**Hand-over after the visit to the cold-store rental firm**

The customer rents out equipment to frozen-food warehouses for their busy seasons. They want a two-way pallet shuttle: a low battery cart that runs along a deep rack lane, drives under a pallet, lifts it clear and carries it. Units change site every few months, crews are rough with them, and repairs are done by travelling fitters. We should plan for 300 a year.

What it must fit:
- Rails with upright faces 969 mm apart and running flanges 60 mm wide.
- Pallets 1,200 mm across the lane and 1,000 mm along it. Stored, their undersides are 155 mm above the running surface.
- Truck forks at 620 mm centres, which move it between lanes.
- 48 V charging stations.

What it must do:
- Carry 1,500 kg, at least 15 mm clear of the rack.
- Raise or lower in 4 s, and never drop a load if power fails.
- Run at 1.05 m/s empty and 0.8 m/s loaded, pulling away at 0.5 m/s².
- Work six hours between charges.
- Be no more than 1,300 mm long and 300 kg.
- Work at −25 °C, and survive the condensation when it comes out.
- Take a loaded knock against the lane's end stop at 0.3 m/s.

People and service:
- An emergency stop to ISO 13850, in reach of a gloved hand from the aisle at either end of the lane.
- The battery is changed in the aisle without tools.
- A worn wheel is changed from outside with hand tools.
- A dead shuttle can be drawn out of the lane with a hook.

Our works cuts, folds, welds, machines and paints metal. Regular suppliers cover castings, forgings, extrusions, plastic and rubber mouldings, springs, gears, heat treatment, plating, circuit boards, wiring and standard drives.

---

**Forty millimetres of lift under a 155 mm pallet**

Height governs everything. I set the lowered top at 138 mm, which leaves 17 mm for sagging boards. A 40 mm stroke then carries the pallet 23 mm above its seat. The load is 14.7 kN, so one lift is 14.7 kN × 0.04 m = 590 J, or about 200 W over 3 s.

Screw jacks are the obvious lift. A screw that holds its load by itself gives back about a third of the work, so it needs some 600 W on average, and it needs a stop at each end. I choose cranks. A crank at dead centre holds the load with almost no torque, and it slows the load down by itself near the top. Four cranks of 18 mm radius each pull a rod, the rod swings a lever, and a roller on the lever raises a beam. The cranks turn half a revolution and stand at dead centre both lowered and raised.

Raising the whole top would take the battery hatch with it. I lift two strips along the sides instead, each on a 100 × 20 mm S355 beam, and leave the deck between them fixed. With 7.6 N/mm on supports at most 616 mm apart, the beam bends 5wL⁴/384EI = 1.0 mm.

Each corner carries 3.7 kN of payload and 0.1 kN of beam. At the bottom the lever's arms are 56.6 mm to the load and 43.2 mm to the rod, so the rod pulls 3.8 × 56.6 / 43.2 = 5.0 kN. The crank's outer bearing feels 7.7 kN of that, since the rod overhangs it. A standard 6205 is good for 7.8 kN static, and once the cranks turn the tooth load joins in, so the gear cases get maximum-capacity bearings of 12 kN.

One gearmotor drives both sides through a cross shaft that makes one turn per stroke. The mean torque is 590 J / 2π = 94 N m, and the peak π/2 times that, 148 N m. With friction I estimate 184 N m at mid-stroke and 129 N m rms. A 400 W servo on a 150:1 hollow-shaft reducer gives 170 N m rated and 280 N m peak. A 20-tooth pinion and two meshed 40-tooth gears in each closed case turn the front and rear cranks opposite ways.

The levers need pivots exactly where the wheels are. I let each lever swing on the outside of the inner wheel's bearing housing, which is turned from C45 and nickel-plated, in PTFE-lined bushes.

**Eight wheels, four of them driven**

Loaded, the shuttle weighs about 1,750 kg. On four wheels each carries 4.3 kN, and because the wheel overhangs its bearings, the outer one sees 4.3 × 84.5 / 50 = 7.3 kN. That leaves a 6205 almost nothing for a rail joint. Eight wheels of 100 mm halve it wherever the rails are even. The tyres are polyurethane, on grooved steel cores.

At 2 % rolling resistance the axles need 17 N m to roll and 61 N m to pull away at 0.5 m/s². A 1 kW servo of 3.2 N m through 12:1 and a 27:33 spur pair gives 3.2 × 14.7 × 0.92 = 43 N m rated; the peak is 108. At 3,000 rpm that is 1.07 m/s.

A half-size motor on each side would save a shaft, but on a frosted rail one side must do all the work, and 54 N m is less than 61. With a cross shaft, either side can take the full torque. It drives the rearmost wheels, and a chain on each side takes in the next pair. Pulling away then needs a grip of 0.14; with two driven wheels it would be 0.28.

Both cross shafts end in duplex chain couplings. They take up 1° and 0.25 mm, and part without moving a shaft, so a fitter can lift either drive out once the deck and whatever crosses over its shaft are off.

**A frame that stays square**

The load comes down on the levers 66.5 mm inboard of the wheels' centres. That couple, 7.5 kN × 66.5 mm = 500 N m a side, tries to roll each side plate inward. A welded box would resist it, but would have to be bored after welding, at over a metre long. I prefer flat 12 mm S355 side plates, laser-cut, with their seats finished in one set-up, and screwed to folded members through steel blocks. Dowels in the four corner blocks set width and squareness. Only the bumper plates with their stays, and the guide-roller arms, are welded on, at the plates' ends.

At 300 a year, laser, brake, mill and lathe suit nearly everything. Tooling goes only into tyres, bumpers and light guides; the rubber strips need just a cutting die. Sheet parts therefore have straight folds, and turned parts need few chuckings.

The end stop asks 1,750 × 0.3² / 2 = 79 J. Two rubber bumpers with 5.7 mm of stroke should take about 120 J. At 60 J each the mean force is 10.5 kN, which would bend an unpropped bumper plate at about 410 MPa, so a stay props it on the end member.

**Cold, hands and wiring**

A 48 V, 40 Ah lithium iron phosphate pack with its own heater drops between two off-centre guides, one way round only. Foam pads under the latched hatch hold it down. The drives sit on the belly plate, which takes their heat, so there is no fan. Through the middle of the frame, power and signal cables run in separate lanes; at the front, the charging lead shares a grommet with two thin signal leads. None crosses a moving joint: the hatch switch is on the frame, and only its magnet moves. Bright steel is mostly zinc-plated, and the controller sits in a sealed box.

Servo gearmotors, drives, battery, safety relay, sensors, bearings, chains and couplings are bought.

The frame is screwed together on a surface plate. Guides, levers and wheel units follow, then the gear cases, lift drive, travel drive, electrics, skirt, beams and deck. A wheel comes off outward after four screws.

**Where it stands against the brief**

- Payload 1,500 kg: met by calculation in the lift and bearings, for a centred load on even rails: 184 of 280 N m at mid-stroke, and 7.7 of 12 kN on the cranks' bearings. For a load off centre or uneven rails, the crank and wheel loads have to be worked out before release, as four wheels alone already put 7.3 kN on a 6205 good for 7.8; a rated-load test after a cold soak follows.
- Clearance: met, about 22 mm after bending, against 15.
- Lift time: met, 363° at 120°/s is 3.0 s, which leaves 1 s of the 4 for ramps.
- Power failure: met at both ends of the stroke, where dead centre leaves the brake almost nothing to hold. Between them the motor's brake must hold up to 148 / 150 = 1.0 N m, which is to be tested.
- Speed: met, 1.07 m/s empty; 0.8 m/s loaded needs 17 of 43 N m. Pulling away is met in torque, 61 of 108 N m; grip on frosted rails is to be tested.
- Rails and pallets: met, 964 mm over the guide rollers between faces 969 mm apart, 40 mm wheels on 60 mm flanges, and 989 mm of strip under a 1,000 mm pallet.
- Length: met, 1,154 mm over the bumpers, of 1,300.
- Mass: met on an estimate of 250 kg, where 300 is allowed.
- Forks: met in position, rubber strips lie at 620 mm centres; how far the 4 mm belly plate bends on the forks is to be tested. The strips are only 3 mm above the wheels' contact, so the shuttle can drag on an uneven floor. Whether it must ever roll on one is to be asked of the customer; if so, belly and strips must sit higher.
- Six hours on 48 V: to be tested. 1.92 kWh allows 320 W on average, heater included.
- Charging stations: not shown to fit. The front socket takes 54.6 V at 20 A and has a pilot contact; the customer must tell us the stations' voltage, plug and pilot.
- −25 °C and condensation: to be tested.
- End stop: to be tested; the bumpers should take 120 J against 79. A loaded crash at full speed is beyond the bumpers, so the controller must slow the shuttle to 0.3 m/s in time, by its range and lane-end sensors; that too needs a test.
- Emergency stop: in reach at either end of the shuttle, where conformity with ISO 13850 is to be tested; missed from the aisle while the shuttle is deep in the lane. For that, a bought safety-rated radio stop must be added before release, with a transmitter at each end of the lane and its receiver's contacts in series with the stop buttons. The front panel also holds the charging socket, range sensor and power button, and the power button is no substitute for a stop. The reset button is at the rear only, out of reach in the lane after a stop at the front, so the front needs one too before release. On a plate against the cover, the stop button's head would lie level with the bumpers and share their knocks, so both panel plates stand 4 mm back. That spares it the light knocks only: when the bumpers give their full 5.7 mm, a flat end stop still pushes the head in by 1.7 mm, and whether this trips the stop is to be tested.
- Battery and wheel changes: met. The 305 × 375 mm pack lifts out by its handles through a 330 × 570 mm hatch with a hand latch, and four M5 screws, reached from outside, free a wheel.
- Recovery: to be tested from both ends. With an eye at the rear only, a shuttle could not be drawn out forward, so each end has one. Loaded, rolling takes 1,750 × 9.81 × 0.02 = 343 N. The front eye stands 225 mm off centre, clear of the panel, which puts 225 / 1,094, a fifth of the pull, on the guide rollers. The travel brake drags when power is off, and a loaded pull must show whether it needs a release that can be worked from either end of the shuttle.

One hazard remains. The gap that opens under each raised strip's edge is a shear point, and wheels and gear cases leave no room for an apron. The lift is dead with the hatch open or the charger in, but it must not be cycled within reach of a hand. Lowered, the strips lie within 2 mm of the skirt and deck. Guarding this gap is missed. Before release, these sheets must be cut back to make room for pressure-sensitive edges on the fixed side, all round each strip, which stop the lift through the safety relay. How far such an edge must give before the lift has stopped, and how much sheet it costs, has to be worked out. The model still lacks these edges, the radio stop, the front reset button and any brake release, and its sheets are not yet cut back.

design.py (build123d, millimetres) builds the pieces and their assembly, and ends with product, the parts list, where each made piece names the folder of its shop programs. Its other words: bodies: what moves as one, the first standing still; joins: how the copies of a body hold; joints: a tree, each at 0 in the pose drawn; loops: pins that close a linkage; couples: gears, screws, belts and cables; followers: pushed along until they touch; rolls: how it runs on the floor; cables: drawn only; order: each copy with the way it comes from, and how far; show: about six seconds of the product at work; along: threaded on before the wire is fixed; carries: the load of its use; yearly: how many are made in a year; spec: the ratings, loads, sizes and flows of such a product; drives: what moves each axis; tools: tool points with their payload; tolerances: datums, sizes and fits that matter, by piece. Part 1 of 5:

FILE: design.py
"""Two-way pallet shuttle for cold stores: 1,500 kg, 48 V. X runs across the lane, Y along it; the front is at -Y."""

from collections import Counter
from math import acos, atan2, cos, degrees, dist, hypot, pi, radians, sin, tan

from build123d import *


# ---------------------------------------------------------------- body
WIDTH, LENGTH, HEIGHT = 950, 1130, 138
SIDE_X, END_Y = WIDTH / 2, LENGTH / 2
SKIRT_Z, DECK_Z, NOSE_Z, NOSE_ANGLE, CORNER_R = 7, 126, 120, 13, 30
SKIN, TOP = 2, 3  # sheet of the skirt, and of deck and strips; each is bent at a radius of one thickness
EDGE_BREAK = 0.3  # the sheets that a hand meets are too long to tumble, and are brushed as flat blanks
SEAM, COVER_DEPTH, COVER_X = 1.5, 69, 432
COVER_Y = END_Y - COVER_DEPTH
DECK_Y = COVER_Y - SEAM
COVER_TOP = NOSE_Z + COVER_DEPTH * tan(radians(NOSE_ANGLE))
CREASE = (DECK_Z - NOSE_Z) / tan(radians(NOSE_ANGLE))
WALL_TOP, SLIT_Z = 115.5, 87
WALL_FLANGE = 12
ARCH_R, NOTCH_Y, NOTCH_Z, NOTCH_R = 52, 523, 30, 5
SIDE_VENT, SIDE_VENT_PITCH, SIDE_VENT_Z, VENTS = (10, 30), 20.5, 75, 15
TOP_VENT, TOP_VENT_PITCH, TOP_VENT_Y = (4, 20), 10, 513
WINDOW_X, WINDOW_ANGLE, WINDOW_Z, WINDOW_H = 438, 35, 62, 27
SKIRT_SCREW_PITCH, SKIRT_SCREW_ZS = 20, (38, 72)
BUMPER, BUMPER_X, BUMPER_Z, BUMPER_PITCH = (140, 18, 12), 352, 35.5, 102
BUMPER_FLOOR, BUMPER_SLEEVE, BUMPER_SINK = 3, (6.4, 8, 6), 12

# End panel; the rear one has the same lights and range sensor
CHEVRONS, CHEVRON_PITCH, CHEVRON_Z, BAR, BAR_R, BAR_PITCH, BAR_SHIFT = 7, 41, 90.5, (28, 6), 2, 8.2, 4
BARS = [((k - CHEVRONS // 2) * CHEVRON_PITCH + shift * BAR_SHIFT, (row - 1.5) * BAR_PITCH) for k in range(CHEVRONS) for row, shift in enumerate((1, -1, -1, 1))]
PANEL_Z, PANEL_SCREW_X, PANEL_SCREW_PITCH = 38, 157, 31
PANEL_SCREWS = [(i * PANEL_SCREW_X, j * PANEL_SCREW_PITCH / 2) for i in (-1, 1) for j in (-1, 1)]
SOCKET_X, SOCKET_WINDOW, RANGE_WINDOW, BUTTON_X, BUTTON_HOLE = -91, (36, 40), (22, 33), 82, 22.4
PALLET_WINDOW, PALLET_EYES = (23, 24), ((171, 518), (204, 541))
PANEL_PLATE, PANEL_TAB, SOCKET_SCREW_PITCH, SOCKET_FLANGE = (332, 52, 4), (26, 34), 48, 2.5
LIGHT, LIGHT_BASE, LIGHT_GAP, LIGHT_SLOT, BAR_PLAY, BOARD_T, LIGHT_PLUG_X = (332, 44), 2.5, 12, 6.5, (0.7, 0.3), 1.6, -143
PANEL_SETBACK, REAR_PLATE_X, STOP_WINDOW, STOP_WINDOW_X, RESET_X, EYE_WINDOW = 4, -35, (106, 50, 12), 93, 128, (80, 44)  # at the front, the power button takes the reset button's place
FRONT_EYE_X = -225
REAR_SCREWS = [(max(x, REAR_PLATE_X), z) for x, z in PANEL_SCREWS]
ANTENNA, ANTENNA_AT, ANTENNA_FOOT = (100, 36, 6), (-225, 85), 12

# Deck, hatch and lifting strips
FACING, FACING_T, FACING_X = (150, 2 * DECK_Y), 2, 394
STRIP_TOP, STRIP_HEM_Z, STRIP_CREST_X, STRIP_FOOT_X = HEIGHT - FACING_T, WALL_TOP + 1, 318, 298
DECK_X = STRIP_FOOT_X - 1
OPENING, HATCH_AT, HATCH_GAP = (330, 570), (101, -55), 0.8
HINGE_X, HINGE_Z = HATCH_AT[0] + OPENING[0] / 2 - HATCH_GAP / 2, DECK_Z + 0.5
HINGE_YS, HINGE_L, KNUCKLE_D, HINGE_SCREW = (HATCH_AT[1] - 228, HATCH_AT[1] + 228), 55, 6, (11, 18)
LATCH_AT, LATCH_FLANGE, PADDLE, PADDLE_X, FINGER_ROOM = (-32, HATCH_AT[1]), (62, 95, 2), (14, 68), -10, 16
LATCH_DEPTH, LATCH_WALL, LATCH_STUD_Y, PADDLE_SWING = 13, 2, 42.5, 45
PADDLE_PIVOT, PADDLE_FINGER = (PADDLE_X + 2.5, -0.5), (3, 10, 9)
LATCH_WELL = (PADDLE_X - 0.5, PADDLE_X + PADDLE[0] + FINGER_ROOM)
LATCH_PAN = (LATCH_WELL[1] - LATCH_WELL[0] + 2 * LATCH_WALL, PADDLE[1] + 1 + 2 * LATCH_WALL, LATCH_DEPTH)
BOLT, BOLT_CATCH, BOLT_GUIDE_W, BOLT_TRAVEL = (34, 16, 5.3), 4.5, 22, 6
SCREW_INSET, LEDGE_PITCH, DECK_SCREW_X = 7.5, 102, 102
DECK_SCREWS = [(i * DECK_SCREW_X, j * (DECK_Y - SCREW_INSET)) for i in (-1, 1) for j in (-1, 1)]
LEDGES = [(HATCH_AT[0] - OPENING[0] / 2 - SCREW_INSET, HATCH_AT[1] + j * 168, 0) for j in (-1, 1)] + [(68, HATCH_AT[1] + j * (OPENING[1] / 2 + SCREW_INSET), -90 * j) for j in (-1, 1)]
LEDGE_SCREWS = [(x, y + k * LEDGE_PITCH / 2) if turn == 0 else (x + k * LEDGE_PITCH / 2, y) for x, y, turn in LEDGES for k in (-1, 1)]
LEDGE, RIB, RIB_XS, RIB_Y = (26, 122, 5), (8, 560, 10), (-292, -92, 292), -142

# ---------------------------------------------------------------- frame
BELLY_T, BELLY_X, BELLY_Y, BELLY_NOTCH = 4, 426, END_Y - 3, 216
BELLY_HOLE, BELLY_HEAD = 7.5, (11.8, 1)  # each flanged M5 screw may stand 1.25 off its place
FLOOR_Z = SKIRT_Z + BELLY_T
PLATE_T, PLATE_OUT, PLATE_TOP = 12, 420, 112
PLATE_IN, PLATE_X, PLATE_END = PLATE_OUT - PLATE_T, PLATE_OUT - PLATE_T / 2, END_Y + BUMPER_FLOOR - BUMPER_SLEEVE[2] - PLATE_T
AIR_SLOT, AIR_SLOT_PITCH, PLATE_AIR_AT, WEB_AIR_Z = (34, 10), 22, (-148, 76), 50  # too narrow for a finger
PLATE_CABLE_Y, PLATE_CABLE_AT, PLATE_CABLE_D = 501, (-140, 36), 14
SHIM, SHIM_SIZE, SHIM_SLOT = 1, 20, 11  # packed to suit wherever a drive is aligned on the frame
WEB_T, WEB_TOP, WEB_END, WEB_SHOULDER, MID_SHOULDER, TAB, TAB_Z, TAB_PLAY = 5, DECK_Z - TOP, PLATE_IN - 0.5, 108, 110, (10, 24), 38, 0.2
END_WEB_Y, END_FLANGE, MID_WEB_Y, MID_FLANGE = 430, 70, 151, 35
END_TOP_FLANGES, MID_TOP_FLANGES, ROD_NOTCH = ((-284, -244), (-122, -82), (82, 122), (244, 284)), ((-284, -232), (-200, -116), (-44, 96)), (366, 56)
# The side plates are finished flat, both from one program, and are screwed and dowelled to the members through milled blocks; no weld comes near a seat.
BLOCK_T, BLOCK_THREAD, FRAME_DOWEL = 20, 16, (8, 25)
DOWEL_FLOAT = 0.3  # of each pair, the lower dowel locates in a reamed hole, and the upper one clocks in an upright slot with this much room each way
CORNER_BLOCK_L, CORNER_BLOCK_ZS, CORNER_WEB_X, CORNER_DOWEL_ZS, CORNER_SIDE_ZS, CORNER_WEB_ZS = 40, (24, WEB_SHOULDER), 377, (32, 100), (48, 84), (62, 82)
MID_BLOCK_L, MID_BLOCK_ZS, MID_WEB_XS, MID_SIDE_ZS = 60, (22, ROD_NOTCH[1]), (357, 377), (30, 48)
CORNER_BLOCK_Y, MID_BLOCK_Y, MID_BLOCK_Z = END_WEB_Y - BLOCK_T / 2, MID_WEB_Y + WEB_T + BLOCK_T / 2, sum(MID_BLOCK_ZS) / 2
BUMPER_PLATE, ARM_Z, ARM_Y = (140, 60), NOTCH_Z + 1, 515
STAY_X, STAY_Z, STAY_HEIGHTS, STAY_KNEE, STAY_THREAD = 330, 22, (20, 38), 60, 12
STAY_Y, STAY_SCREW_Z = END_WEB_Y + WEB_T + SHIM, STAY_Z + STAY_HEIGHTS[0] / 2
EYE, EYE_HOLE = (127, 34), 18
FORK_STRIP, FORK_STRIP_X = (50, 700, 4), 310  # thicker than the belly screws' heads
PLATE_SCREW_YS, END_SCREWS, MID_SCREWS = (-480, -180, -45, 45, 180, 480), [(x, 45) for x in (-300, -100, 100, 300)], [(x, 23) for x in (-240, 0, 240)]

# ---------------------------------------------------------------- running gear
WHEEL_D, WHEEL_W, WHEEL_FACE, PAIR_Y, PAIR_PITCH = 100, 40, SIDE_X - 2, 310, 118
AXLE_Z, INNER_Y, OUTER_Y = WHEEL_D / 2, PAIR_Y - PAIR_PITCH / 2, PAIR_Y + PAIR_PITCH / 2
WHEEL_YS = (-OUTER_Y, -INNER_Y, INNER_Y, OUTER_Y)
BOSS_D, RING_OUT, RING_IN, PILOT_D, WHEEL_PCD, TYRE_EDGE = 66, 60, 39, 33, 49, 1.5
CORE_D, SIDEWALL, RING_T, RING_SEAT, CORE_RECESS = 84, 4, 3, 4, 14
ROLLER_D, ROLLER_W, ROLLER_Z, ROLLER_X, ROLLER_Y, ROLLER_CORE_D, ROLLER_CROWN = 54, 20, 8, 455, 547, 44, (1.5, 5)
ROLLER_LIP, ROLLER_SPIGOT_D = 1.5, 12
TYRE_GROOVE, TYRE_GROOVE_ZS, ROLLER_GROOVE = (4, 1.5), (-14, -34), (8, 1)  # width and depth; the tyres lock into them

# Wheel units
B6205, B6202, B6907, B2205 = (25, 52, 15, 33.6), (15, 35, 11, 21.4), (35, 55, 10, 41), (25, 52, 18, 33)  # bore, outside, width, inner ring
JOURNAL_D, SEAT_D, BEARING_W = B6205[:3]
SHOULDER_D, GEAR_BOSS_D, LIP_D, LIP = 32, 40, 44, 3
LEAD, SLIP, RUN, K6 = 0.5, 0.03, 0.06, 0.01  # lead-in chamfer; what comes off, or onto, a shaft's diameter
PRESS = {"lever pin": 0.03, "roller pin": 0.04, "roller bearing": 0.02, "bumper sleeve": 0.3, "light pipe": 0.05}
HOUSING_D, HOUSING_L, HOUSING_FLANGE, HOUSING_PCD, CAP_T = 60, 62, (86, 6), 73, 3
CLIP, CLIP_GROOVE, CLIP_X = (57, 70, 2), 2.2, 362.5  # DIN 471, 60
SHAFT_CLIP, SHAFT_CLIP_GROOVE = (23.9, 31, 1.2), 1.3  # DIN 471, 25
PIN_CLIP, PIN_CLIP_GROOVE = (14.3, 20, 1), 1.1  # DIN 471, 15
SHOULDER_X = PLATE_OUT + HOUSING_FLANGE[1]
BEARING_SPAN = HOUSING_L + HOUSING_FLANGE[1] - LIP
AXLE_FLANGE, NUT_THREAD, RELIEF = (60, 10), 10, (22.6, 3)  # M25 x 1.5
WHEEL_SEAT = WHEEL_FACE - WHEEL_W + CORE_RECESS - SHOULDER_X
STUB_D, STUB_L = 22, 25
STUB_X = SHOULDER_X - BEARING_SPAN - NUT_THREAD
KEY6, KEY8 = (6, 6, 3.5, 2.8), (8, 7, 4, 3.3)  # DIN 6885: width, height, depth in the shaft and in the hub
STUB_KEY, GEAR_KEY, COUPLING_KEY, REDUCER_KEY, KEY_PLAY = 20, 25, 25, 70, 0.04

# A duplex chain coupling at each end of both cross shafts takes 1 degree and 0.25 of offset, and parts without moving a shaft
COUPLING_TEETH, COUPLING_OD, COUPLING_HUB, COUPLING_GAP, COUPLING_SCREW = 14, 62, (42, 28), 7, 19
COUPLING_STUB, LINK_ROOM = COUPLING_HUB[1], 36.5  # free beside a chain, to push its connecting link in
COUPLING_CHAIN_W = COUPLING_GAP + 21

# Travel drive
MODULE, BACKLASH = 2, 0.12
TRAVEL_TEETH, TRAVEL_PINION_TEETH, TRAVEL_RATIO, MOTOR_RISE = 33, 27, 12, 15
TRAVEL_CENTRES = MODULE * (TRAVEL_TEETH + TRAVEL_PINION_TEETH) / 2
MOTOR_AT = (-TRAVEL_CENTRES * cos(radians(MOTOR_RISE)), TRAVEL_CENTRES * sin(radians(MOTOR_RISE)))
MOTOR_Y, MOTOR_Z = OUTER_Y + MOTOR_AT[0], AXLE_Z + MOTOR_AT[1]
BRACKET_X, BRACKET_T, BRACKET_REACH, BRACKET_SCREW_ZS, BRACKET_SCREW_YS = 195, 20, 108, (36, 92), (-90, 50)
MOTOR_PILOT, MOTOR_PCD, MOTOR_SHAFT_D, MOTOR_SHAFT_L, PINION_W = (60, 4), 70, 20, 40, 24
TRAVEL_BAR_D, TRAVEL_GEAR_W, TRAVEL_ROOM, TRAVEL_ROOM_RS = 28, 22, 26, (36, 30)
GEAR_COVER_T, GEAR_COVER_BACK, PINION_RELIEF = TRAVEL_ROOM + BEARING_W + LIP, 48, (46, 2)
GEAR_COVER_SCREWS, GEAR_COVER_DOWELS, DOWEL_POSITION = [(37, -27), (24, 40), (-72, -28), (-98, 24)], [(-8, 50), (-48, -28)], 0.02
TRAVEL_GEAR_X, TRAVEL_COUPLING_X = BRACKET_X + BRACKET_T + TRAVEL_ROOM / 2, STUB_X - STUB_L - COUPLING_STUB - COUPLING_GAP / 2
TRAVEL_SEAT_XS = [TRAVEL_GEAR_X + k * (TRAVEL_ROOM / 2 + BEARING_W) for k in (-1, 1)]
SHAFT_END_X = TRAVEL_COUPLING_X - COUPLING_GAP / 2
STEADY_X, STEADY_R, STEADY_TOP = LINK_ROOM + (COUPLING_CHAIN_W + BRACKET_T) / 2 - TRAVEL_COUPLING_X, 36, 104  # the shaft's third bearing, beside the far coupling
STEADY_SEAT_XS = [STEADY_X + k * B2205[2] / 2 for k in (-1, 1)]
CHAIN_PITCH, CHAIN_ROLLER, CHAIN_INSIDE, CHAIN_PLATE, LINKS = 12.7, 8.5, 7.8, (11.6, 1.5), 34  # ISO 606 08B-1
SPROCKET_TEETH, SPROCKET_OD, SPROCKET_W, HUB_D, HUB_L, HUB_SCREW_Z = 15, 66, 7.2, 40, 24, -17
SPROCKET_R = CHAIN_PITCH / 2 / sin(pi / SPROCKET_TEETH)
CHAIN_X, SHOE_R, SHOE_H, SHOE, SHOE_PITCH = STUB_X - SPROCKET_W / 2, 40, 18.5, (40, 15), 21
DRIVE_TURN = 93.5
TANDEM_TURN = DRIVE_TURN - (PAIR_PITCH / CHAIN_PITCH % 1) * 360 / SPROCKET_TEETH

# ---------------------------------------------------------------- lift
CRANK_TEETH, LIFT_PINION_TEETH, LIFT_RATIO, GEAR_W = 40, 20, 150, 44
CRANK_Y, CRANK_Z = MODULE * CRANK_TEETH / 2, 62
LIFT_Y = CRANK_Y + MODULE * (CRANK_TEETH + LIFT_PINION_TEETH) / 2
CASE_X, CASE_T, CASE_H, CASE_YS, CASE_ROOM, CASE_ROOM_RS = 323, 41, 100, (-92, 136), 23, (44, 44, 28)
CASE_BORES = [(-CRANK_Y, 0), (CRANK_Y, 0), (LIFT_Y, 0)]
CASE_PILLARS, CASE_TIES, CASE_DOWELS, DOWEL = [(-78, -40), (0, -40), (120, -40), (0, 40)], [(-78, 40), (120, 40)], [(85, -38), (85, 38)], (6, 30)
DOWEL_DEPTH = DOWEL[1] / 2 + 0.5
PILLAR_D, PILLAR_L, PILLAR_THREAD = 18, PLATE_IN - CASE_X - CASE_T, 20
CASE_SPIGOT, PLATE_SPIGOT = (14, 4), (12, 8)
PILLAR_SLOT, PILLAR_CLEAR = 12.6, 12.5  # one pillar locates the case in a bored seat, one clocks it in a slot, and two stand free
SPIGOT_SEAT, WASHER8, TIE_SLEEVE = CASE_SPIGOT[1] + 0.5, (8.4, 21, 4), (8.4, 13.5, 5)
CRANK_R, ROD_L, PULL_ARM, LIFT_ARM, LEVER_ANGLE = 18, 214, 50, 57, 75
CRANK_PHASE, PINION_PHASE = 90 / CRANK_TEETH, 90 / LIFT_PINION_TEETH  # a quarter of a tooth, so that like parts mesh on both sides
LEVER_X, FORK, CHEEK_T, CHEEK_RS = 386.5, 19, 10, (38, 14, 13)
LEVER_BUSH_D, LEVER_BUSH_FLANGE = 65, (72, 1.5)
PIN_D, PIN_END_D, CRANK_PIN_L = 15, 12, 20
ROD_T, ROD_H, ROD_EYE_D, ROD_BUSH_D, ROD_PLAY = 15, 20, 30, 17, 0.5
CRANK_X, CRANK_DISC = CASE_X + CASE_ROOM + BEARING_W, (64, 12)
CRANK_FACE = LEVER_X - ROD_T / 2 - ROD_PLAY - CRANK_X
PINION_END = CASE_ROOM + BEARING_W + 1 + COUPLING_STUB
COUPLING_X = CASE_X - PINION_END - COUPLING_GAP / 2
REDUCER_W, REDUCER_HUB, REDUCER_SCREW, LIFT_BAR_D = 90, 96, (35, 26), 28
REDUCER_X = LINK_ROOM + (COUPLING_CHAIN_W + REDUCER_W) / 2 - COUPLING_X
TORQUE_ARM_X, TORQUE_ARM_T, TORQUE_ARM_LEG, TORQUE_ARM_ZS, TORQUE_SCREW_ZS = -214, 15, (30, 55), (24, 72, 106), (33, 90)
CRANK_WINDOW, CRANK_COVER, CRANK_COVER_PITCH = 30, (184, 44, 3), 168  # pliers reach the cranks' circlips through the side plates
TRACK_ROLLER_D, TRACK_T, TRACK_YS, TRACK_JAW, TRACK_PLAY, TRACK_SCREW_YS = 35, 15, (37, 87), 8, 0.2, (47, 75)
TRACK_END = LIFT_ARM + 3
BEAM, BEAM_X, BEAM_FLOOR = (100, 970, 20), 412, 10
BEAM_Z = STRIP_TOP - TOP - BEAM[2]
STRIP_STUDS, STUD, STUD_HOLE = [(445, y) for y in (-429, -180, 180, 429)], (5, 30), 6  # a socket reaches their nuts from below, beside the wheels
# The posts are guided across the lane only, and are free to lean as the beam bends; a cap on each front guide locates the beam along the lane.
POST, POST_FOOT_Z, POST_SEAT, POST_SCREW_PITCH, POST_LEAD, POST_PLAY, POST_SWING = (35, 20), 13, 2, 18, 1, 0.2, 3
POST_SEAT_PLAY, LINER_T, LINER_SCREW_PITCH, LINER_SINK = 0.1, 3, 60, 0.4  # the liners are screwed on, their screws' heads below the sliding face
GUIDE_X, GUIDE_Y, GUIDE_W, GUIDE_ZS, GUIDE_SCREW_PITCH, GUIDE_SCREW_ZS = PLATE_OUT + LINER_T + POST[0] / 2, 462, 50, (12, 109), 38, (48, 96)
GUIDE_SLOT, GUIDE_H, POST_L = (POST[0] + 2 * LINER_T, POST[1] + 2 * POST_SWING), GUIDE_ZS[1] - GUIDE_ZS[0], BEAM_Z + POST_SEAT - POST_FOOT_Z
LINER_SCREW_ZS = [sum(GUIDE_ZS) / 2 + k * LINER_SCREW_PITCH / 2 for k in (-1, 1)]
GUIDE_CAP_T, GUIDE_CAP_PLAY, GUIDE_CAP_SCREWS = 3, 0.3, [(8, k * GUIDE_SCREW_PITCH / 2) for k in (-1, 1)]

# ---------------------------------------------------------------- electrics
SENSOR, SENSOR_PITCH, SENSOR_PLUG, SWITCH_HOLE, SWITCH_NUT = (20, 32, 28), 24, 10, 12.5, (12, 17, 4)
CORNER_SENSOR_Y, RANGE_SETBACK, PALLET_SENSOR_Z = 539, 6, 119
BRACKET_W, BRACKET_ZS, BRACKET_FOOT_Z, BRACKET_FOOT_PITCH = 24, (44, 86, 110), 102, 12
GAP_SENSOR_AT, GAP_SENSOR_TILT = (524.5, 114), 30  # looks out under the carried pallet at the next stored one
STAND, STAND_X, STAND_FOOT, STAND_T, STAND_SLIT = (76, 101), 188, 50, 3, (2.5, 60)
STAND_Y, STAND_Z = PALLET_EYES[0][1] - SENSOR[0] / 2, FLOOR_Z + WEB_T
STAND_SCREWS, WASHER4 = [(k * 20, 38) for k in (-1, 1)], (4.3, 9, 0.8)
BATTERY, BATTERY_AT, BATTERY_PLUG_Z = (305, 375, 100), (107, -128), 90
NEST_W, NEST_X, NEST_T, NEST_FOOT, NEST_H, NEST_FLARE, NEST_PLAY, NEST_RECESS = 80, 20, 3, 25, 70, (7, 20), 1, 10
NEST_Y, NEST_SCREWS = BATTERY[1] / 2 - NEST_RECESS + NEST_PLAY, [(k * 28, 18) for k in (-1, 1)]
PAD, PAD_Y = (60, 40, 16), 145  # squeezed by a quarter
CONTROL, CONTROL_AT = (160, 80), (115, -381)
BOX, BOX_WALL, BOX_BOSS, LID_T, LID_SOCKET = (196, 94, 33), 3, (7, 9), 4, (16, 8, 13)
BOX_FEET = [(i * (BOX[0] + 12) / 2, j * 30) for i in (-1, 1) for j in (-1, 1)]
LID_SCREWS = [(i * (BOX[0] / 2 - 6), j * (BOX[1] / 2 - 6)) for i in (-1, 1) for j in (-1, 1)]
CONTROL_HOLES = [(i * (CONTROL[0] / 2 - 5), j * (CONTROL[1] / 2 - 5)) for i in (-1, 1) for j in (-1, 1)]
CONTROL_PLUGS = {"rear": (-48, 30), "front": (-10, 30), "raised": (30, 30), "lowered": (52, 30), "supply": (-58, -30), "safety": (-36, -30), "drives": (8, -30), "radio": (30, -30), "battery": (-66, 8)}
LAMP_AT, LIGHT_PIPE, LIGHT_PIPE_HEAD, BUZZER_AT, SOUND_PORT_D, SOUND_VENT = (-24, -14), (3, 24), (5, 1), (60, -8), 10, (16, 0.3)
DISTRIBUTOR, DISTRIBUTOR_Z, DISTRIBUTOR_SCREW_X, PORT_PITCH = (140, 30, 20), 88, 64, 15
LANE_Z, SIGNAL_X, POWER_X, MAIN_X, TRUNK_AT, CHARGE_AT = 91, -96, -64, 200, (105, 85), (-125, 46)
GROMMET, POWER_GROMMET = (22, 28), (16, 20)  # bore, and the hole that takes it
END_GROMMETS, MID_GROMMETS = [TRUNK_AT, CHARGE_AT], [(SIGNAL_X, LANE_Z), (MAIN_X, BATTERY_PLUG_Z)]
CABLE_STAND, CABLE_STAND_X, CABLE_STAND_YS = (66, 35, 99), -82, (-150, 35)
CABLE_STAND_SCREWS = [(k * 22, -23) for k in (-1, 1)]
BRIDGE, BRIDGE_X, BRIDGE_GAP, BRIDGE_LIP, BRIDGE_FOOT = (56, 44), -78, 3, 18, 22  # carries both lanes over the lift shaft
BRIDGE_SCREWS = [(k * 18, BRIDGE[1] / 2 + 12) for k in (-1, 1)]
HATCH_SWITCH, HATCH_SWITCH_X, HATCH_SWITCH_GAP, HATCH_SWITCH_PITCH = (36, 13, 26), -15, 3, 22  # on the middle member, under its magnet on the hatch
HATCH_SWITCH_Z = DECK_Z - TOP - HATCH_SWITCH[1] - HATCH_SWITCH_GAP - HATCH_SWITCH[2] / 2
HATCH_SWITCH_SCREWS, HATCH_SWITCH_PLUG = [(k * HATCH_SWITCH_PITCH / 2, -6) for k in (-1, 1)], (0, 7)
FOOT_T, FOOT_EAR, PLUG_L = 4, 12, 8
UP, DOWN, RIGHT, LEFT, BACK, FRONT = (0, 0, 1), (0, 0, -1), (1, 0, 0), (-1, 0, 0), (0, 1, 0), (0, -1, 0)
DRIVE_PLUGS = {"power": (70, -6, 19, RIGHT), "motor": (25, 15, 30, UP), "encoder": (0, 15, 30, UP), "bus in": (50, -20, 30, UP), "bus out": (50, 20, 30, UP), "link": (-70, 20, 19, LEFT)}
ISOLATOR, ISOLATOR_AT, ISOLATOR_KNOB_Y, ISOLATOR_PLUG = (60, 70, 66), (144, 24), 27, (56, 12)  # on the back of the middle member
ISOLATOR_SCREWS = [(ISOLATOR_AT[0] + k * 18, z) for k, z in ((-1, 38), (1, 82))]
UNITS = {  # place on the belly plate, size, and keyed plugs
    "Main fuse": ((290, 227), (50, 50, 35), {"in": (0, -15, 35, UP), "out": (-25, -15, 25, LEFT)}),
    "Contactor": ((-2, 229), (50, 60, 95), {"in": (25, -17, 25, RIGHT), "travel": (-25, 5, 19, LEFT), "lift": (-25, 12, LANE_Z - FLOOR_Z, LEFT), "branch": (-25, -12, LANE_Z - FLOOR_Z, LEFT), "coil": (-25, -4, 46, LEFT)}),
    "Travel drive": ((-198, 240), (140, 80, 30), DRIVE_PLUGS),
    "Brake chopper": ((-245, -40), (50, 120, 34), {"link": (-10, -45, 34, UP), "thermostat": (10, -45, 34, UP)}),
    "Chopper fuse": ((-322, -272), (30, 40, 30), {"in": (15, 0, 19, RIGHT), "out": (0, 8, 30, UP)}),
    "Lift drive": ((-205, -292), (140, 80, 30), DRIVE_PLUGS),
    "Converter": ((-50, -388), (90, 46, 30), {"in": (-10, 0, 30, UP), "control": (30, -14, 30, UP), "relay": (-35, -14, 30, UP), "remote": (-45, 10, 17, LEFT)}),
    "Safety relay": ((-215, -388), (100, 46, 26), {
        "supply": (38, -14, 26, UP), "coil": (20, 14, 26, UP), "stop": (38, 14, 26, UP), "control": (0, -14, 26, UP), "pilot": (50, 10, 17, RIGHT), "hatch": (0, 14, 26, UP), "thermostat": (-20, 14, 26, UP)}),
    "Radio": ((-280, -168), (60, 70, 26), {"control": (-5, -20, 26, UP), "antenna": (0, 20, 26, UP)}),
}

# Metric fasteners: pitch, clearance hole, key across flats; heads as diameter and height
PITCH = {3: 0.5, 4: 0.7, 5: 0.8, 6: 1, 8: 1.25, 10: 1.5}
CLEAR = {3: 3.4, 4: 4.5, 5: 5.5, 6: 6.6, 8: 9, 10: 11}
HEX_KEY = {2: 2, 3: 2.5, 4: 3, 5: 4, 6: 5, 8: 6, 10: 8}
CAP_HEAD = {3: (5.5, 3), 4: (7, 4), 5: (8.5, 5), 6: (10, 6), 8: (13, 8), 10: (16, 10)}
BUTTON_HEAD = {4: (7.6, 2.2), 5: (9.5, 2.75), 6: (10.5, 3.3)}
LOCK_NUT = {4: (7, 3.2, 5), 5: (8, 4.7, 6.2), 8: (13, 6.8, 9.2)}  # ISO 10511: across flats, height of the hexagon, and with the insert
SUNK_HEAD = 2.24
DRILL_POINT = 140


# ================================================================ the lift linkage, worked out for the rear lever in Y and Z
def polar(radius, angle, about=(0, 0)):
    return about[0] + radius * cos(radians(angle)), about[1] + radius * sin(radians(angle))


def bearing_of(point, about):
    return degrees(atan2(point[1] - about[1], point[0] - about[0]))


def bolt_circle(pcd, about=(0, 0)):
    return [polar(pcd / 2, 45 + 90 * k, about) for k in range(4)]


PIVOT, CRANK = (INNER_Y, AXLE_Z), (CRANK_Y, CRANK_Z)


def pull_angle(reach):
    """Where the lever's pull arm points when its pin is that far from the crank's axis."""
    span = dist(PIVOT, CRANK)
    return bearing_of(CRANK, PIVOT) - degrees(acos((span**2 + PULL_ARM**2 - reach**2) / (2 * span * PULL_ARM)))


PULL_LOW, PULL_HIGH = pull_angle(ROD_L + CRANK_R), pull_angle(ROD_L - CRANK_R)
ROD_PIN, TRACK_PIN = polar(PULL_ARM, PULL_LOW, PIVOT), polar(LIFT_ARM, PULL_LOW - LEVER_ANGLE, PIVOT)
CRANK_LOW, CRANK_HIGH = bearing_of(ROD_PIN, CRANK), bearing_of(polar(PULL_ARM, PULL_HIGH, PIVOT), CRANK) + 180
CRANK_PIN = polar(CRANK_R, CRANK_LOW, CRANK)
STROKE = polar(LIFT_ARM, PULL_HIGH - LEVER_ANGLE, PIVOT)[1] - TRACK_PIN[1]
LIFT_TURN = (CRANK_HIGH - CRANK_LOW) * CRANK_TEETH / LIFT_PINION_TEETH
LIFT_KEY_TURN = 90 + 180 / LIFT_PINION_TEETH - CRANK_LOW * CRANK_TEETH / LIFT_PINION_TEETH
SWITCHES = [CRANK_PIN, polar(CRANK_R, CRANK_HIGH, CRANK)]
CHEEK_PINS = [(LIFT_ARM, 0), polar(PULL_ARM, LEVER_ANGLE)]
TRACK_SLOT_Z = TRACK_PIN[1] - TRACK_PLAY / 2 - BEAM_Z


# ================================================================ sketches and features that many pieces share
BASE, HANGING = (Align.CENTER, Align.CENTER, Align.MIN), (Align.CENTER, Align.CENTER, Align.MAX)


def outline(corners, plane=Plane.XY):
    """A closed profile. A corner is (u, v), or (u, v, size): a radius, or a chamfer if negative."""
    with BuildSketch(plane) as profile:
        Polygon(*[c[:2] for c in corners], align=None)
        for u, v, *size in corners:
            if size:
                corner = profile.vertices().sort_by_distance((u, v, 0))[0]
                fillet(corner, size[0]) if size[0] > 0 else chamfer(corner, -size[0])
    return profile.sketch


def half_section(*corners):
    """Half of a turned piece about Z. A corner is (diameter, z), or (diameter, z, chamfer)."""
    return outline([(d / 2, z, *[-c for c in size]) for d, z, *size in corners], Plane.XZ)


def folded(corners, thickness, plane, radius=None):
    """The section of a folded sheet: one face runs through the corners, and the metal lies to its left."""
    radius = radius or thickness
    points = [Vector(c) for c in corners]
    ways = [(b - a).normalized() for a, b in zip(points, points[1:])]
    near, far = [], []
    for point, before, after in zip(points, ways[:1] + ways, ways + ways[-1:]):
        across = point + Vector(0, 0, 1).cross(before + after) * thickness / (1 + before.dot(after))
        turn = before.cross(after).Z
        radii = [(), ()] if abs(turn) < 1e-9 else [(radius + thickness,), (radius,)][:: 1 if turn > 0 else -1]
        near.append((point.X, point.Y, *radii[0]))
        far.append((across.X, across.Y, *radii[1]))
    return outline(near + far[::-1], plane)


def skin_of(part, face):
    """The faces that run on smoothly from this one, each with the face and the edge it was reached by."""
    faces_at = {}
    for other in part.faces():
        for edge in other.edges():
            faces_at.setdefault(edge, []).append(other)
    skin = [(face, None, None)]
    for current, _, _ in skin:
        for edge in current.edges().filter_by(GeomType.LINE):
            for other in faces_at[edge]:
                if all(not other.is_same(known) for known, _, _ in skin) and other.normal_at(edge @ 0.5).dot(current.normal_at(edge @ 0.5)) > 0.9999:
                    skin.append((other, current, edge))
    return skin


def rim_of(skin):
    return [edge for edge, count in Counter(edge for face, _, _ in skin for edge in face.edges()).items() if count == 1]


def deburred(sheet, welded=lambda edge: False):
    """The cut edges of both faces are broken; screw holes, button holes and weld seams stay square."""
    with BuildPart() as piece:
        add(sheet)
        rims = [edge for face in piece.faces().sort_by(SortBy.AREA)[-2:] for edge in rim_of(skin_of(piece.part, face))]
        chamfer([edge for edge in rims if not edge.is_closed and not welded(edge)], EDGE_BREAK)
    return piece.part


def wrapped(circles):
    """The outline drawn tight round circles (u, v, radius), listed anticlockwise."""
    touches = []
    for (*a, ra), (*b, rb) in zip(circles, circles[1:] + circles[:1]):
        out = bearing_of(b, a) - degrees(acos((ra - rb) / dist(a, b)))
        touches += [polar(ra, out, a), polar(rb, out, b)]
    with BuildSketch() as profile:
        Polygon(*touches, align=None)
        for u, v, radius in circles:
            with Locations((u, v)):
                Circle(radius)
    return profile.sketch


def gear_outline(teeth, plane, phase=0):
    """Involute teeth of 20 degrees with rounded roots; one tooth points along the phase angle."""
    pitch_r = MODULE * teeth / 2
    base_r, root_r, tip_r = pitch_r * cos(radians(20)), pitch_r - 1.25 * MODULE, pitch_r + MODULE
    start_r = max(base_r, root_r + 0.4 * MODULE)
    involute = lambda r: tan(acos(base_r / r)) - acos(base_r / r)
    half = lambda r: degrees((pi * MODULE / 2 - BACKLASH) / (2 * pitch_r) + involute(pitch_r) - involute(r))
    foot = half(start_r) + degrees(0.36 * MODULE / root_r)
    with BuildSketch(plane) as profile:
        with BuildLine():
            for k in range(teeth):
                middle = phase + 360 * k / teeth
                for way in (-1, 1):
                    flank = [polar(r, middle + way * half(r)) for r in (start_r, pitch_r, tip_r)]
                    ThreePointArc(*flank)
                    ThreePointArc(flank[0], polar(root_r + 0.14 * MODULE, middle + way * (0.7 * half(start_r) + 0.3 * foot)), polar(root_r, middle + way * foot))
                Line(polar(tip_r, middle - half(tip_r)), polar(tip_r, middle + half(tip_r)))
                Line(polar(root_r, middle + foot), polar(root_r, middle + 360 / teeth - foot))
        make_face()
    return profile.sketch


def sprocket_outline(teeth=SPROCKET_TEETH, outside=SPROCKET_OD, play=0.15):
    """Teeth for 08B chain: a seat for each roller, and flanks struck from the next roller. One seat lies on X."""
    step, seat, pitch_r = 360 / teeth, CHAIN_ROLLER / 2 + play, CHAIN_PITCH / 2 / sin(pi / teeth)
    flank, tip_r = CHAIN_PITCH - seat, outside / 2
    tip = step - degrees(acos((tip_r**2 + pitch_r**2 - flank**2) / (2 * tip_r * pitch_r)))
    with BuildSketch() as profile:
        with BuildLine():
            for k in range(teeth):
                roller = polar(pitch_r, k * step)
                lips = [polar(seat, bearing_of(polar(pitch_r, (k + way) * step), roller), roller) for way in (-1, 1)]
                ThreePointArc(lips[0], polar(pitch_r - seat, k * step), lips[1])
                RadiusArc(lips[0], polar(tip_r, k * step - tip), -flank)
                RadiusArc(lips[1], polar(tip_r, k * step + tip), flank)
                Line(polar(tip_r, k * step + tip), polar(tip_r, (k + 1) * step - tip))
        make_face()
    return profile.sketch


def facing(point, way, x_dir=None):
    return Plane(origin=point, x_dir=x_dir, z_dir=way).location


def drilled_depth(size, depth):
    return depth + 3 * PITCH[size]


def blind_hole(size, depth, core, bottom):
    """At each current place: the tapped or reamed length, the drilled hole beyond it, and the drill's point."""
    Cylinder(size / 2, depth, align=HANGING, mode=Mode.SUBTRACT)
    Cylinder(core / 2, bottom, align=HANGING, mode=Mode.SUBTRACT)
    with Locations((0, 0, -bottom)):
        Cone(0, core / 2, core / 2 / tan(radians(DRILL_POINT / 2)), align=HANGING, mode=Mode.SUBTRACT)


def tapped(size, depth):
    blind_hole(size, depth, size - PITCH[size], drilled_depth(size, depth))


def lead_in(diameter):
    Cone(diameter / 2, diameter / 2 + LEAD, LEAD, align=HANGING, mode=Mode.SUBTRACT)


def dowel_holes(diameter=DOWEL[0], depth=DOWEL_DEPTH):
    blind_hole(diameter, depth, diameter - 0.3, depth + 2)


def countersunk(size, depth):
    CounterSinkHole(CLEAR[size] / 2, SUNK_HEAD * size / 2, depth, 90)


def keyseat(key, shaft_d, length, z):
    """A round-ended keyseat on the +X side of a shaft along Z."""
    with BuildSketch(Plane.YZ.offset(shaft_d / 2 - key[2])) as seat:
        with Locations((0, z)):
            SlotOverall(length, key[0], rotation=90)
    extrude(seat.sketch, key[1], mode=Mode.SUBTRACT)


def keyway(key, bore_d, z0, z1):
    """A broached keyway on the +X side of a bore along Z."""
    with Locations((0, 0, z0)):
        Box(bore_d / 2 + key[3], key[0] + KEY_PLAY, z1 - z0, align=(Align.MIN, Align.CENTER, Align.MIN), mode=Mode.SUBTRACT)


def set_screw_hole(hub_d, z):
    """M6, over the keyway."""
    with Locations(facing((hub_d / 2, 0, z), RIGHT)):
        Cylinder(3, hub_d / 2, align=HANGING, mode=Mode.SUBTRACT)


def hexagon(across_flats, z):
    with BuildSketch(Plane.XY.offset(z)) as profile:
        RegularPolygon(across_flats / 2, 6, major_radius=False)
    return profile.sketch


# ================================================================ skirt, deck and strips
def wall_seam(edge):
    """Where a side wall's corners are welded to the covers' ears."""
    return abs(edge.center().Y) > COVER_Y + 1 and edge.center().Z > NOSE_Z - 1


def make_side_wall():
    """The outer face lies at x = 0. Both ends are rolled round the corners; the top edge is folded in."""
    leg, fold_z = COVER_X - SIDE_X, WALL_TOP - 2 * SKIN
    top = [(END_Y, NOSE_Z), (COVER_Y, COVER_TOP), (COVER_Y, SLIT_Z), (DECK_Y, SLIT_Z), (DECK_Y, fold_z)]
    half = [(NOTCH_Y, SKIRT_Z, NOTCH_R), (NOTCH_Y, NOTCH_Z), (END_Y, NOTCH_Z), *top]
    with BuildPart() as wall:
        extrude(folded([(leg, -END_Y), (0, -END_Y), (0, END_Y), (leg, END_Y)], SKIN, Plane.XY, CORNER_R - SKIN), HEIGHT)
        extrude(outline(half + [(-y, *rest) for y, *rest in half[::-1]], Plane.YZ), 2 * CORNER_R, both=True, mode=Mode.INTERSECT)
        extrude(folded([(0, fold_z - SKIN), (0, WALL_TOP), (-WALL_FLANGE, WALL_TOP)], SKIN, Plane.XZ), DECK_Y, both=True)
        with BuildSketch(Plane.YZ):
            with Locations((-PAIR_Y, 0), (PAIR_Y, 0)):
                RectangleRounded(PAIR_PITCH + 2 * ARCH_R, 2 * (AXLE_Z + ARCH_R), ARCH_R)
            with Locations((0, SIDE_VENT_Z)), GridLocations(SIDE_VENT_PITCH, 0, VENTS, 1):
                Rectangle(*SIDE_VENT)
            with Locations(*[(end * GUIDE_Y, z) for end in (-1, 1) for z in SKIRT_SCREW_ZS]), GridLocations(SKIRT_SCREW_PITCH, 0, 2, 1):
                Circle(CLEAR[5] / 2)
        extrude(amount=-SKIN, mode=Mode.SUBTRACT)
        centre, edge = (-CORNER_R, END_Y - CORNER_R), WINDOW_X - SIDE_X
        window = [(edge, END_Y - 10), polar(CORNER_R - 10, 90 - WINDOW_ANGLE, centre), polar(CORNER_R + 10, 90 - WINDOW_ANGLE, centre), (edge, END_Y + 10)]
        for end in (-1, 1):
            extrude(outline([(x, end * y) for x, y in window], Plane.XY.offset(WINDOW_Z)), WINDOW_H / 2, both=True, mode=Mode.SUBTRACT)
    return wall.part


def end_cover():
    """The outer face lies at y = 0. The top is folded to the nose's slope, and its middle is folded level with the deck."""
    slope = Plane(origin=(0, 0, NOSE_Z), x_dir=RIGHT, z_dir=(0, -sin(radians(NOSE_ANGLE)), cos(radians(NOSE_ANGLE))))
    run, crease = COVER_DEPTH / cos(radians(NOSE_ANGLE)), CREASE / cos(radians(NOSE_ANGLE))
    fold, ear = 2 * SKIN * tan(radians(45 - NOSE_ANGLE / 2)), SIDE_X - SKIN - 0.1
    with BuildPart() as cover:
        extrude(folded([(COVER_DEPTH, DECK_Z), (CREASE, DECK_Z), (0, NOSE_Z), (0, SKIRT_Z)], SKIN, Plane.YZ), STRIP_FOOT_X, both=True)
        for side in (-1, 1):
            wing = folded([(COVER_DEPTH, COVER_TOP), (0, NOSE_Z), (0, SKIRT_Z)], SKIN, Plane.YZ.offset(side * STRIP_FOOT_X))
            notch = [(STRIP_FOOT_X, crease - SKIN), (STRIP_FOOT_X + SKIN, crease - SKIN), (STRIP_CREST_X + 1.1, run), (STRIP_FOOT_X, run)]
            extrude(wing, COVER_X - STRIP_FOOT_X, dir=(side, 0, 0))
            extrude(outline([(side * x, *rest) for x, *rest in ((COVER_X, fold), (ear, fold, CORNER_R - 3), (ear, run), (COVER_X, run))], slope), SKIN, dir=-slope.z_dir)
            extrude(outline([(side * x, s) for x, s in notch], slope), SKIN, dir=-slope.z_dir, mode=Mode.SUBTRACT)
        fillet(cover.edges().filter_by(Axis.Y).group_by(Axis.Z)[0].filter_by(lambda e: abs(e.center().X) > COVER_X - 1), NOTCH_R)
        with BuildSketch(Plane.XZ):
            with Locations(*[(x, CHEVRON_Z + z) for x, z in BARS]):
                RectangleRounded(*BAR, BAR_R)
            with Locations((0, CHEVRON_Z)), Locations(*PANEL_SCREWS):
                Circle(CLEAR[4] / 2)
            with Locations((0, PANEL_Z)):
                RectangleRounded(*RANGE_WINDOW, 1)
            with Locations((-BUMPER_X, BUMPER_Z), (BUMPER_X, BUMPER_Z)), GridLocations(BUMPER_PITCH, 0, 2, 1):
                Circle(CLEAR[BUMPER_SLEEVE[1]] / 2)
        extrude(amount=-SKIN, mode=Mode.SUBTRACT)
        with BuildSketch(Plane.XY.offset(DECK_Z)):
            with Locations((0, END_Y - TOP_VENT_Y)), GridLocations(TOP_VENT_PITCH, 0, VENTS, 1):
                Rectangle(*TOP_VENT)
            with Locations(*[(x, END_Y - y) for x, y in PALLET_EYES]):
                Rectangle(*PALLET_WINDOW)
        extrude(amount=-2 * SKIN, mode=Mode.SUBTRACT)
        with BuildSketch(slope):  # the outer pallet window runs on down the slope
            with Locations((PALLET_EYES[1][0], crease - PALLET_WINDOW[1] / 4)):
                Rectangle(*PALLET_WINDOW)
        extrude(amount=-SKIN, mode=Mode.SUBTRACT)
    return cover.part


def ear_seam(edge):
    """Where a cover's ears are welded to the side walls."""
    return abs(edge.center().X) > COVER_X - 1 and edge.center().Y < COVER_DEPTH - 1 and edge.center().Z > NOSE_Z - 2 * SKIN


def make_end_cover():
    """The front one. It opens round the charging socket, the stop and power buttons and the recovery eye."""
    with BuildPart() as cover:
        add(end_cover())
        with BuildSketch(Plane.XZ):
            with Locations((0, PANEL_Z)), Locations(*PANEL_SCREWS):
                Circle(CLEAR[4] / 2)
            with Locations((SOCKET_X, PANEL_Z)):
                RectangleRounded(*SOCKET_WINDOW, 1)
            with Locations((STOP_WINDOW_X, PANEL_Z)):
                RectangleRounded(*STOP_WINDOW)
            with Locations((FRONT_EYE_X, PANEL_Z)):
                RectangleRounded(*EYE_WINDOW, 5)
        extrude(amount=-SKIN, mode=Mode.SUBTRACT)
    return cover.part


def make_rear_cover():
    """It opens round the recovery eye and round the stop and reset buttons, with 26 free at each side of the mushroom for a glove, and carries the antenna."""
    with BuildPart() as cover:
        add(end_cover())
        with BuildSketch(Plane.XZ):
            with Locations((0, PANEL_Z)), Locations(*REAR_SCREWS):
                Circle(CLEAR[4] / 2)
            with Locations((SOCKET_X, PANEL_Z)):
                RectangleRounded(*EYE_WINDOW, 5)
            with Locations((STOP_WINDOW_X, PANEL_Z)):
                RectangleRounded(*STOP_WINDOW)
            with Locations(ANTENNA_AT):
                Circle(SWITCH_HOLE / 2)
        extrude(amount=-SKIN, mode=Mode.SUBTRACT)
    return cover.part


def make_gusset():
    """Closes the facet between the cover's level middle and its wing."""
    rise = hypot(STRIP_CREST_X - STRIP_FOOT_X, COVER_TOP - DECK_Z)
    with BuildPart() as gusset:
        extrude(outline([(0, 0), (rise, 0), (0, COVER_DEPTH - CREASE, 0.5)]), SKIN / 2, both=True)
    return gusset.part


def make_bumper():
    """Its screws clamp steel sleeves, and their low heads leave the rubber 5.7 of stroke: both bumpers of an end take about 120 J."""
    with BuildPart() as bumper:
        with BuildSketch():
            RectangleRounded(*BUMPER[:2], 2)
        extrude(amount=BUMPER[2])
        fillet(bumper.edges().group_by(Axis.Z)[-1], 1)
        with Locations((0, 0, BUMPER[2])), GridLocations(BUMPER_PITCH, 0, 2, 1):
            CounterBoreHole((BUMPER_SLEEVE[1] - PRESS["bumper sleeve"]) / 2, BUMPER_SINK / 2, BUMPER[2] - BUMPER_FLOOR)
    return bumper.part


def hinge_screws(leaf):
    return [(HINGE_X + leaf * HINGE_SCREW[0], y + k * HINGE_SCREW[1]) for y in HINGE_YS for k in (-1, 1)]


def make_deck():
    with BuildPart() as deck:
        with BuildSketch():
            Rectangle(2 * DECK_X, 2 * DECK_Y)
            with Locations(HATCH_AT):
                RectangleRounded(*OPENING, 2, mode=Mode.SUBTRACT)
            with Locations(*[(HINGE_X, y) for y in HINGE_YS]):
                Rectangle(KNUCKLE_D + 1, HINGE_L + 1, mode=Mode.SUBTRACT)
            with Locations(*hinge_screws(1)):
                Circle(CLEAR[4] / 2, mode=Mode.SUBTRACT)
        extrude(amount=TOP)
        with Locations(*[(x, y, TOP) for x, y in DECK_SCREWS + LEDGE_SCREWS]):
            countersunk(4, TOP)
    return deck.part

def make_hatch():
    with BuildPart() as hatch:
        with BuildSketch():
            RectangleRounded(OPENING[0] - 2 * HATCH_GAP, OPENING[1] - 2 * HATCH_GAP, 2)
            with Locations((-HATCH_AT[0], -HATCH_AT[1])):
                with Locations(*[(HINGE_X, y) for y in HINGE_YS]):
                    Rectangle(KNUCKLE_D + 1, HINGE_L + 1, mode=Mode.SUBTRACT)
                with Locations(*hinge_screws(-1), *[(LATCH_AT[0], LATCH_AT[1] + k * LATCH_STUD_Y) for k in (-1, 1)]):
                    Circle(CLEAR[4] / 2, mode=Mode.SUBTRACT)
                with Locations(LATCH_AT):
                    with Locations((sum(LATCH_WELL) / 2, 0)):
                        Rectangle(LATCH_PAN[0] + 0.6, LATCH_PAN[1] + 0.6, mode=Mode.SUBTRACT)
                    Rectangle(LATCH_FLANGE[0], BOLT_GUIDE_W + 1, align=(Align.MAX, Align.CENTER), mode=Mode.SUBTRACT)
        extrude(amount=TOP)
    return hatch.part


def make_ledge():
    """Screwed under the deck's edge; the hatch lies on its +X half."""
    with BuildPart() as ledge:
        with BuildSketch():
            with Locations((LEDGE[0] / 2 - SCREW_INSET - 2, 0)):
                RectangleRounded(*LEDGE[:2], 3)
            with GridLocations(0, LEDGE_PITCH, 1, 2):
                Circle(2, mode=Mode.SUBTRACT)
        extrude(amount=LEDGE[2])
    return ledge.part


def make_deck_rib():
    with BuildPart() as rib:
        Box(*RIB)
    return rib.part


def make_strip():
    """The outer face lies at x = 0. Its studs are clinched in flush, under the facing."""
    corners = [(0, STRIP_HEM_Z), (0, STRIP_TOP), (STRIP_CREST_X - SIDE_X, STRIP_TOP), (STRIP_FOOT_X - SIDE_X, DECK_Z)]
    with BuildPart() as strip:
        extrude(folded(corners, TOP, Plane.XZ), DECK_Y, both=True)
        with Locations(*[(x - SIDE_X, y, STRIP_TOP) for x, y in STRIP_STUDS]):
            Hole(STUD[0] / 2, TOP)
    return strip.part


def make_facing():
    with BuildPart() as sheet:
        with BuildSketch():
            RectangleRounded(*FACING, 1)
        extrude(amount=FACING_T)
    return sheet.part


def make_light_guide():
    """A frosted plate behind the cover, whose bars fill the chevrons. Slots and play let it shrink by 0.8 in the cold."""
    with BuildPart() as guide:
        with BuildSketch():
            RectangleRounded(*LIGHT, 3)
            with Locations(*PANEL_SCREWS):
                SlotOverall(LIGHT_SLOT, CLEAR[4], mode=Mode.SUBTRACT)
        extrude(amount=-LIGHT_BASE)
        with BuildSketch():
            with Locations(*BARS):
                RectangleRounded(BAR[0] - 2 * BAR_PLAY[0], BAR[1] - 2 * BAR_PLAY[1], BAR_R - BAR_PLAY[1])
        extrude(amount=SKIN)
    return guide.part


def make_light_board():
    with BuildPart() as board:
        with BuildSketch():
            Rectangle(*LIGHT)
            with Locations(*PANEL_SCREWS):
                Circle(4.3 / 2, mode=Mode.SUBTRACT)
        extrude(amount=BOARD_T)
    return board.part


def panel_plate(screws):
    """Stands back from the cover on sleeves, its front at z = 0: the stop button's head lies 4 behind the bumpers, and still 4 outside the cover when it has latched.
    The tab, folded back from the middle window, carries the range sensor."""
    thick, tab_x = PANEL_PLATE[2], SENSOR[0] / 2
    with BuildPart() as plate:
        with BuildSketch():
            with Locations((PANEL_PLATE[0] / 2, 0)):
                RectangleRounded(PANEL_PLATE[0] - PANEL_SCREW_X - screws[0][0], PANEL_PLATE[1], 3, align=(Align.MAX, Align.CENTER))
            with Locations((BUTTON_X, 0)):
                Circle(BUTTON_HOLE / 2, mode=Mode.SUBTRACT)
            with Locations(*screws):
                Circle(2, mode=Mode.SUBTRACT)
            with Locations((tab_x + 3 * thick, 0)):
                Rectangle(PANEL_TAB[0] + 3 * thick, PANEL_TAB[1] + 2 * thick, align=(Align.MAX, Align.CENTER), mode=Mode.SUBTRACT)
        extrude(amount=-thick)
        extrude(folded([(tab_x + 3 * thick, 0), (tab_x, 0), (tab_x, -PANEL_TAB[0])], thick, Plane.XZ), PANEL_TAB[1] / 2, both=True)
        with Locations(*[facing((tab_x, k * SENSOR_PITCH / 2, SKIN - RANGE_SETBACK - SENSOR[2] / 2), LEFT) for k in (-1, 1)]):
            Cylinder(1.5, thick, align=HANGING, mode=Mode.SUBTRACT)
    return plate.part


def make_panel_plate():
    with BuildPart() as plate:
        add(panel_plate(PANEL_SCREWS))
        with BuildSketch():
            with Locations((RESET_X, 0)):
                Circle(BUTTON_HOLE / 2)
            with Locations((SOCKET_X, 0)):
                RectangleRounded(SOCKET_WINDOW[0] - 1, SOCKET_WINDOW[1] - 1, 1)
                with GridLocations(SOCKET_SCREW_PITCH, 0, 2, 1):
                    Circle(1.5)
        extrude(amount=-PANEL_PLATE[2], mode=Mode.SUBTRACT)
    return plate.part


def make_rear_plate():
    """Ends short of the recovery eye."""
    with BuildPart() as plate:
        add(panel_plate(REAR_SCREWS))
        with Locations((RESET_X, 0)):
            Hole(BUTTON_HOLE / 2)
    return plate.part


# ================================================================ frame
HOUSING_SCREWS = [at for y in WHEEL_YS for at in bolt_circle(HOUSING_PCD, (y, AXLE_Z))]
GUIDE_SCREWS = [(end * GUIDE_Y + k * GUIDE_SCREW_PITCH / 2, z) for end in (-1, 1) for k in (-1, 1) for z in GUIDE_SCREW_ZS]
PILLAR_SCREWS = [(y, CRANK_Z + z) for y, z in CASE_PILLARS]
BRACKET_FEET = [(end * CORNER_SENSOR_Y + k * BRACKET_FOOT_PITCH / 2, BRACKET_FOOT_Z) for end in (-1, 1) for k in (-1, 1)]
PILLAR_SEAT, PILLAR_CLOCK, PILLAR_FREE = PILLAR_SCREWS[0], PILLAR_SCREWS[2], PILLAR_SCREWS[1::2]
BLOCK_SCREWS = [(end * CORNER_BLOCK_Y, z) for end in (-1, 1) for z in CORNER_SIDE_ZS] + [(MID_BLOCK_Y, z) for z in MID_SIDE_ZS]
BLOCK_DOWELS = [(end * CORNER_BLOCK_Y, z) for end in (-1, 1) for z in CORNER_DOWEL_ZS]
PLATE_DOWEL_HOLES, PLATE_DOWEL_SLOTS, DOWEL_SLOT = BLOCK_DOWELS[::2], BLOCK_DOWELS[1::2], (FRAME_DOWEL[0] + 2 * DOWEL_FLOAT, FRAME_DOWEL[0] + SLIP)
LINER_SCREWS = [(end * GUIDE_Y, z) for end in (-1, 1) for z in LINER_SCREW_ZS]
CRANK_COVER_SCREWS = [(k * CRANK_COVER_PITCH / 2, CRANK_Z) for k in (-1, 1)]
TAB_AT = (MID_WEB_Y + WEB_T / 2, TAB_Z)
TAB_SLOT = (TAB[1] + WEB_T + 2 * TAB_PLAY, WEB_T + TAB_PLAY)
PLATE_CABLE_HOLES = [(end * PLATE_CABLE_Y, WINDOW_Z) for end in (-1, 1)] + [PLATE_CABLE_AT]
BELLY_THREAD, SHIMMED_THREAD = 8, 12.5


def make_side_plate():
    """Lies flat: X is along the shuttle, and Y the height above the rail."""
    with BuildPart() as plate:
        with BuildSketch():
            with Locations((0, FLOOR_Z)):
                Rectangle(2 * PLATE_END, PLATE_TOP - FLOOR_Z, align=(Align.CENTER, Align.MIN))
            with Locations(PLATE_AIR_AT), GridLocations(AIR_SLOT_PITCH, 0, 4, 1):
                SlotOverall(*AIR_SLOT, rotation=90, mode=Mode.SUBTRACT)
            with Locations(TAB_AT):
                SlotOverall(*TAB_SLOT, rotation=90, mode=Mode.SUBTRACT)
            with Locations(PILLAR_CLOCK):
                SlotOverall(PILLAR_SLOT, PLATE_SPIGOT[0], mode=Mode.SUBTRACT)
            with Locations(*PLATE_DOWEL_SLOTS):
                SlotOverall(*DOWEL_SLOT, rotation=90, mode=Mode.SUBTRACT)
            SlotCenterPoint((Vector(SWITCHES[0]) + Vector(SWITCHES[1])) / 2, CRANK_PIN, CRANK_WINDOW, mode=Mode.SUBTRACT)
            for places, diameter in (
                ([(y, AXLE_Z) for y in WHEEL_YS], HOUSING_D), (HOUSING_SCREWS, 6), (BLOCK_SCREWS, CLEAR[8]), (PLATE_DOWEL_HOLES, FRAME_DOWEL[0]), (GUIDE_SCREWS, CLEAR[6]), (LINER_SCREWS, 3),
                ([PILLAR_SEAT], PLATE_SPIGOT[0]), (PILLAR_FREE, PILLAR_CLEAR), ([(-CRANK_PIN[0], CRANK_PIN[1])], CRANK_WINDOW), (BRACKET_FEET + CRANK_COVER_SCREWS, 4), (PLATE_CABLE_HOLES, PLATE_CABLE_D),
            ):
                with Locations(*places):
                    Circle(diameter / 2, mode=Mode.SUBTRACT)
        extrude(amount=PLATE_T / 2, both=True)
        chamfer(plate.edges().filter_by(GeomType.CIRCLE).filter_by(lambda e: abs(e.radius - HOUSING_D / 2) < 0.01), LEAD)
        with Locations(*[facing((*at, k * PLATE_T / 2), (0, 0, k)) for at in (PILLAR_SEAT, PILLAR_CLOCK) for k in (-1, 1)]):
            lead_in(PLATE_SPIGOT[0])
        with Locations(*[facing((y, FLOOR_Z, 0), FRONT) for y in PLATE_SCREW_YS]):
            tapped(5, BELLY_THREAD)
    return plate.part


def make_crank_cover():
    """Shuts the side plate's windows against fingers."""
    with BuildPart() as cover:
        with BuildSketch():
            with Locations((0, CRANK_Z)):
                RectangleRounded(*CRANK_COVER[:2], 8)
            with Locations(*CRANK_COVER_SCREWS):
                Circle(CLEAR[4] / 2, mode=Mode.SUBTRACT)
        extrude(amount=CRANK_COVER[2])
    return cover.part


def make_switch_cover():
    """The right crank cover, which carries both lift switches."""
    with BuildPart() as cover:
        add(make_crank_cover())
        with Locations(*SWITCHES):
            Hole(SWITCH_HOLE / 2)
    return cover.part


def frame_block(length, zs, side_zs, web_threads):
    """Joins a member's web to a side plate, which lies on its face at x = 0."""
    with BuildPart() as block:
        with Locations((0, 0, zs[0])):
            Box(length, BLOCK_T, zs[1] - zs[0], align=(Align.MAX, Align.CENTER, Align.MIN))
        with Locations(*[facing((0, 0, z), RIGHT) for z in side_zs]):
            tapped(8, BLOCK_THREAD)
        with Locations(*[facing(at, BACK) for at in web_threads]):
            Hole(4)
    return block.part
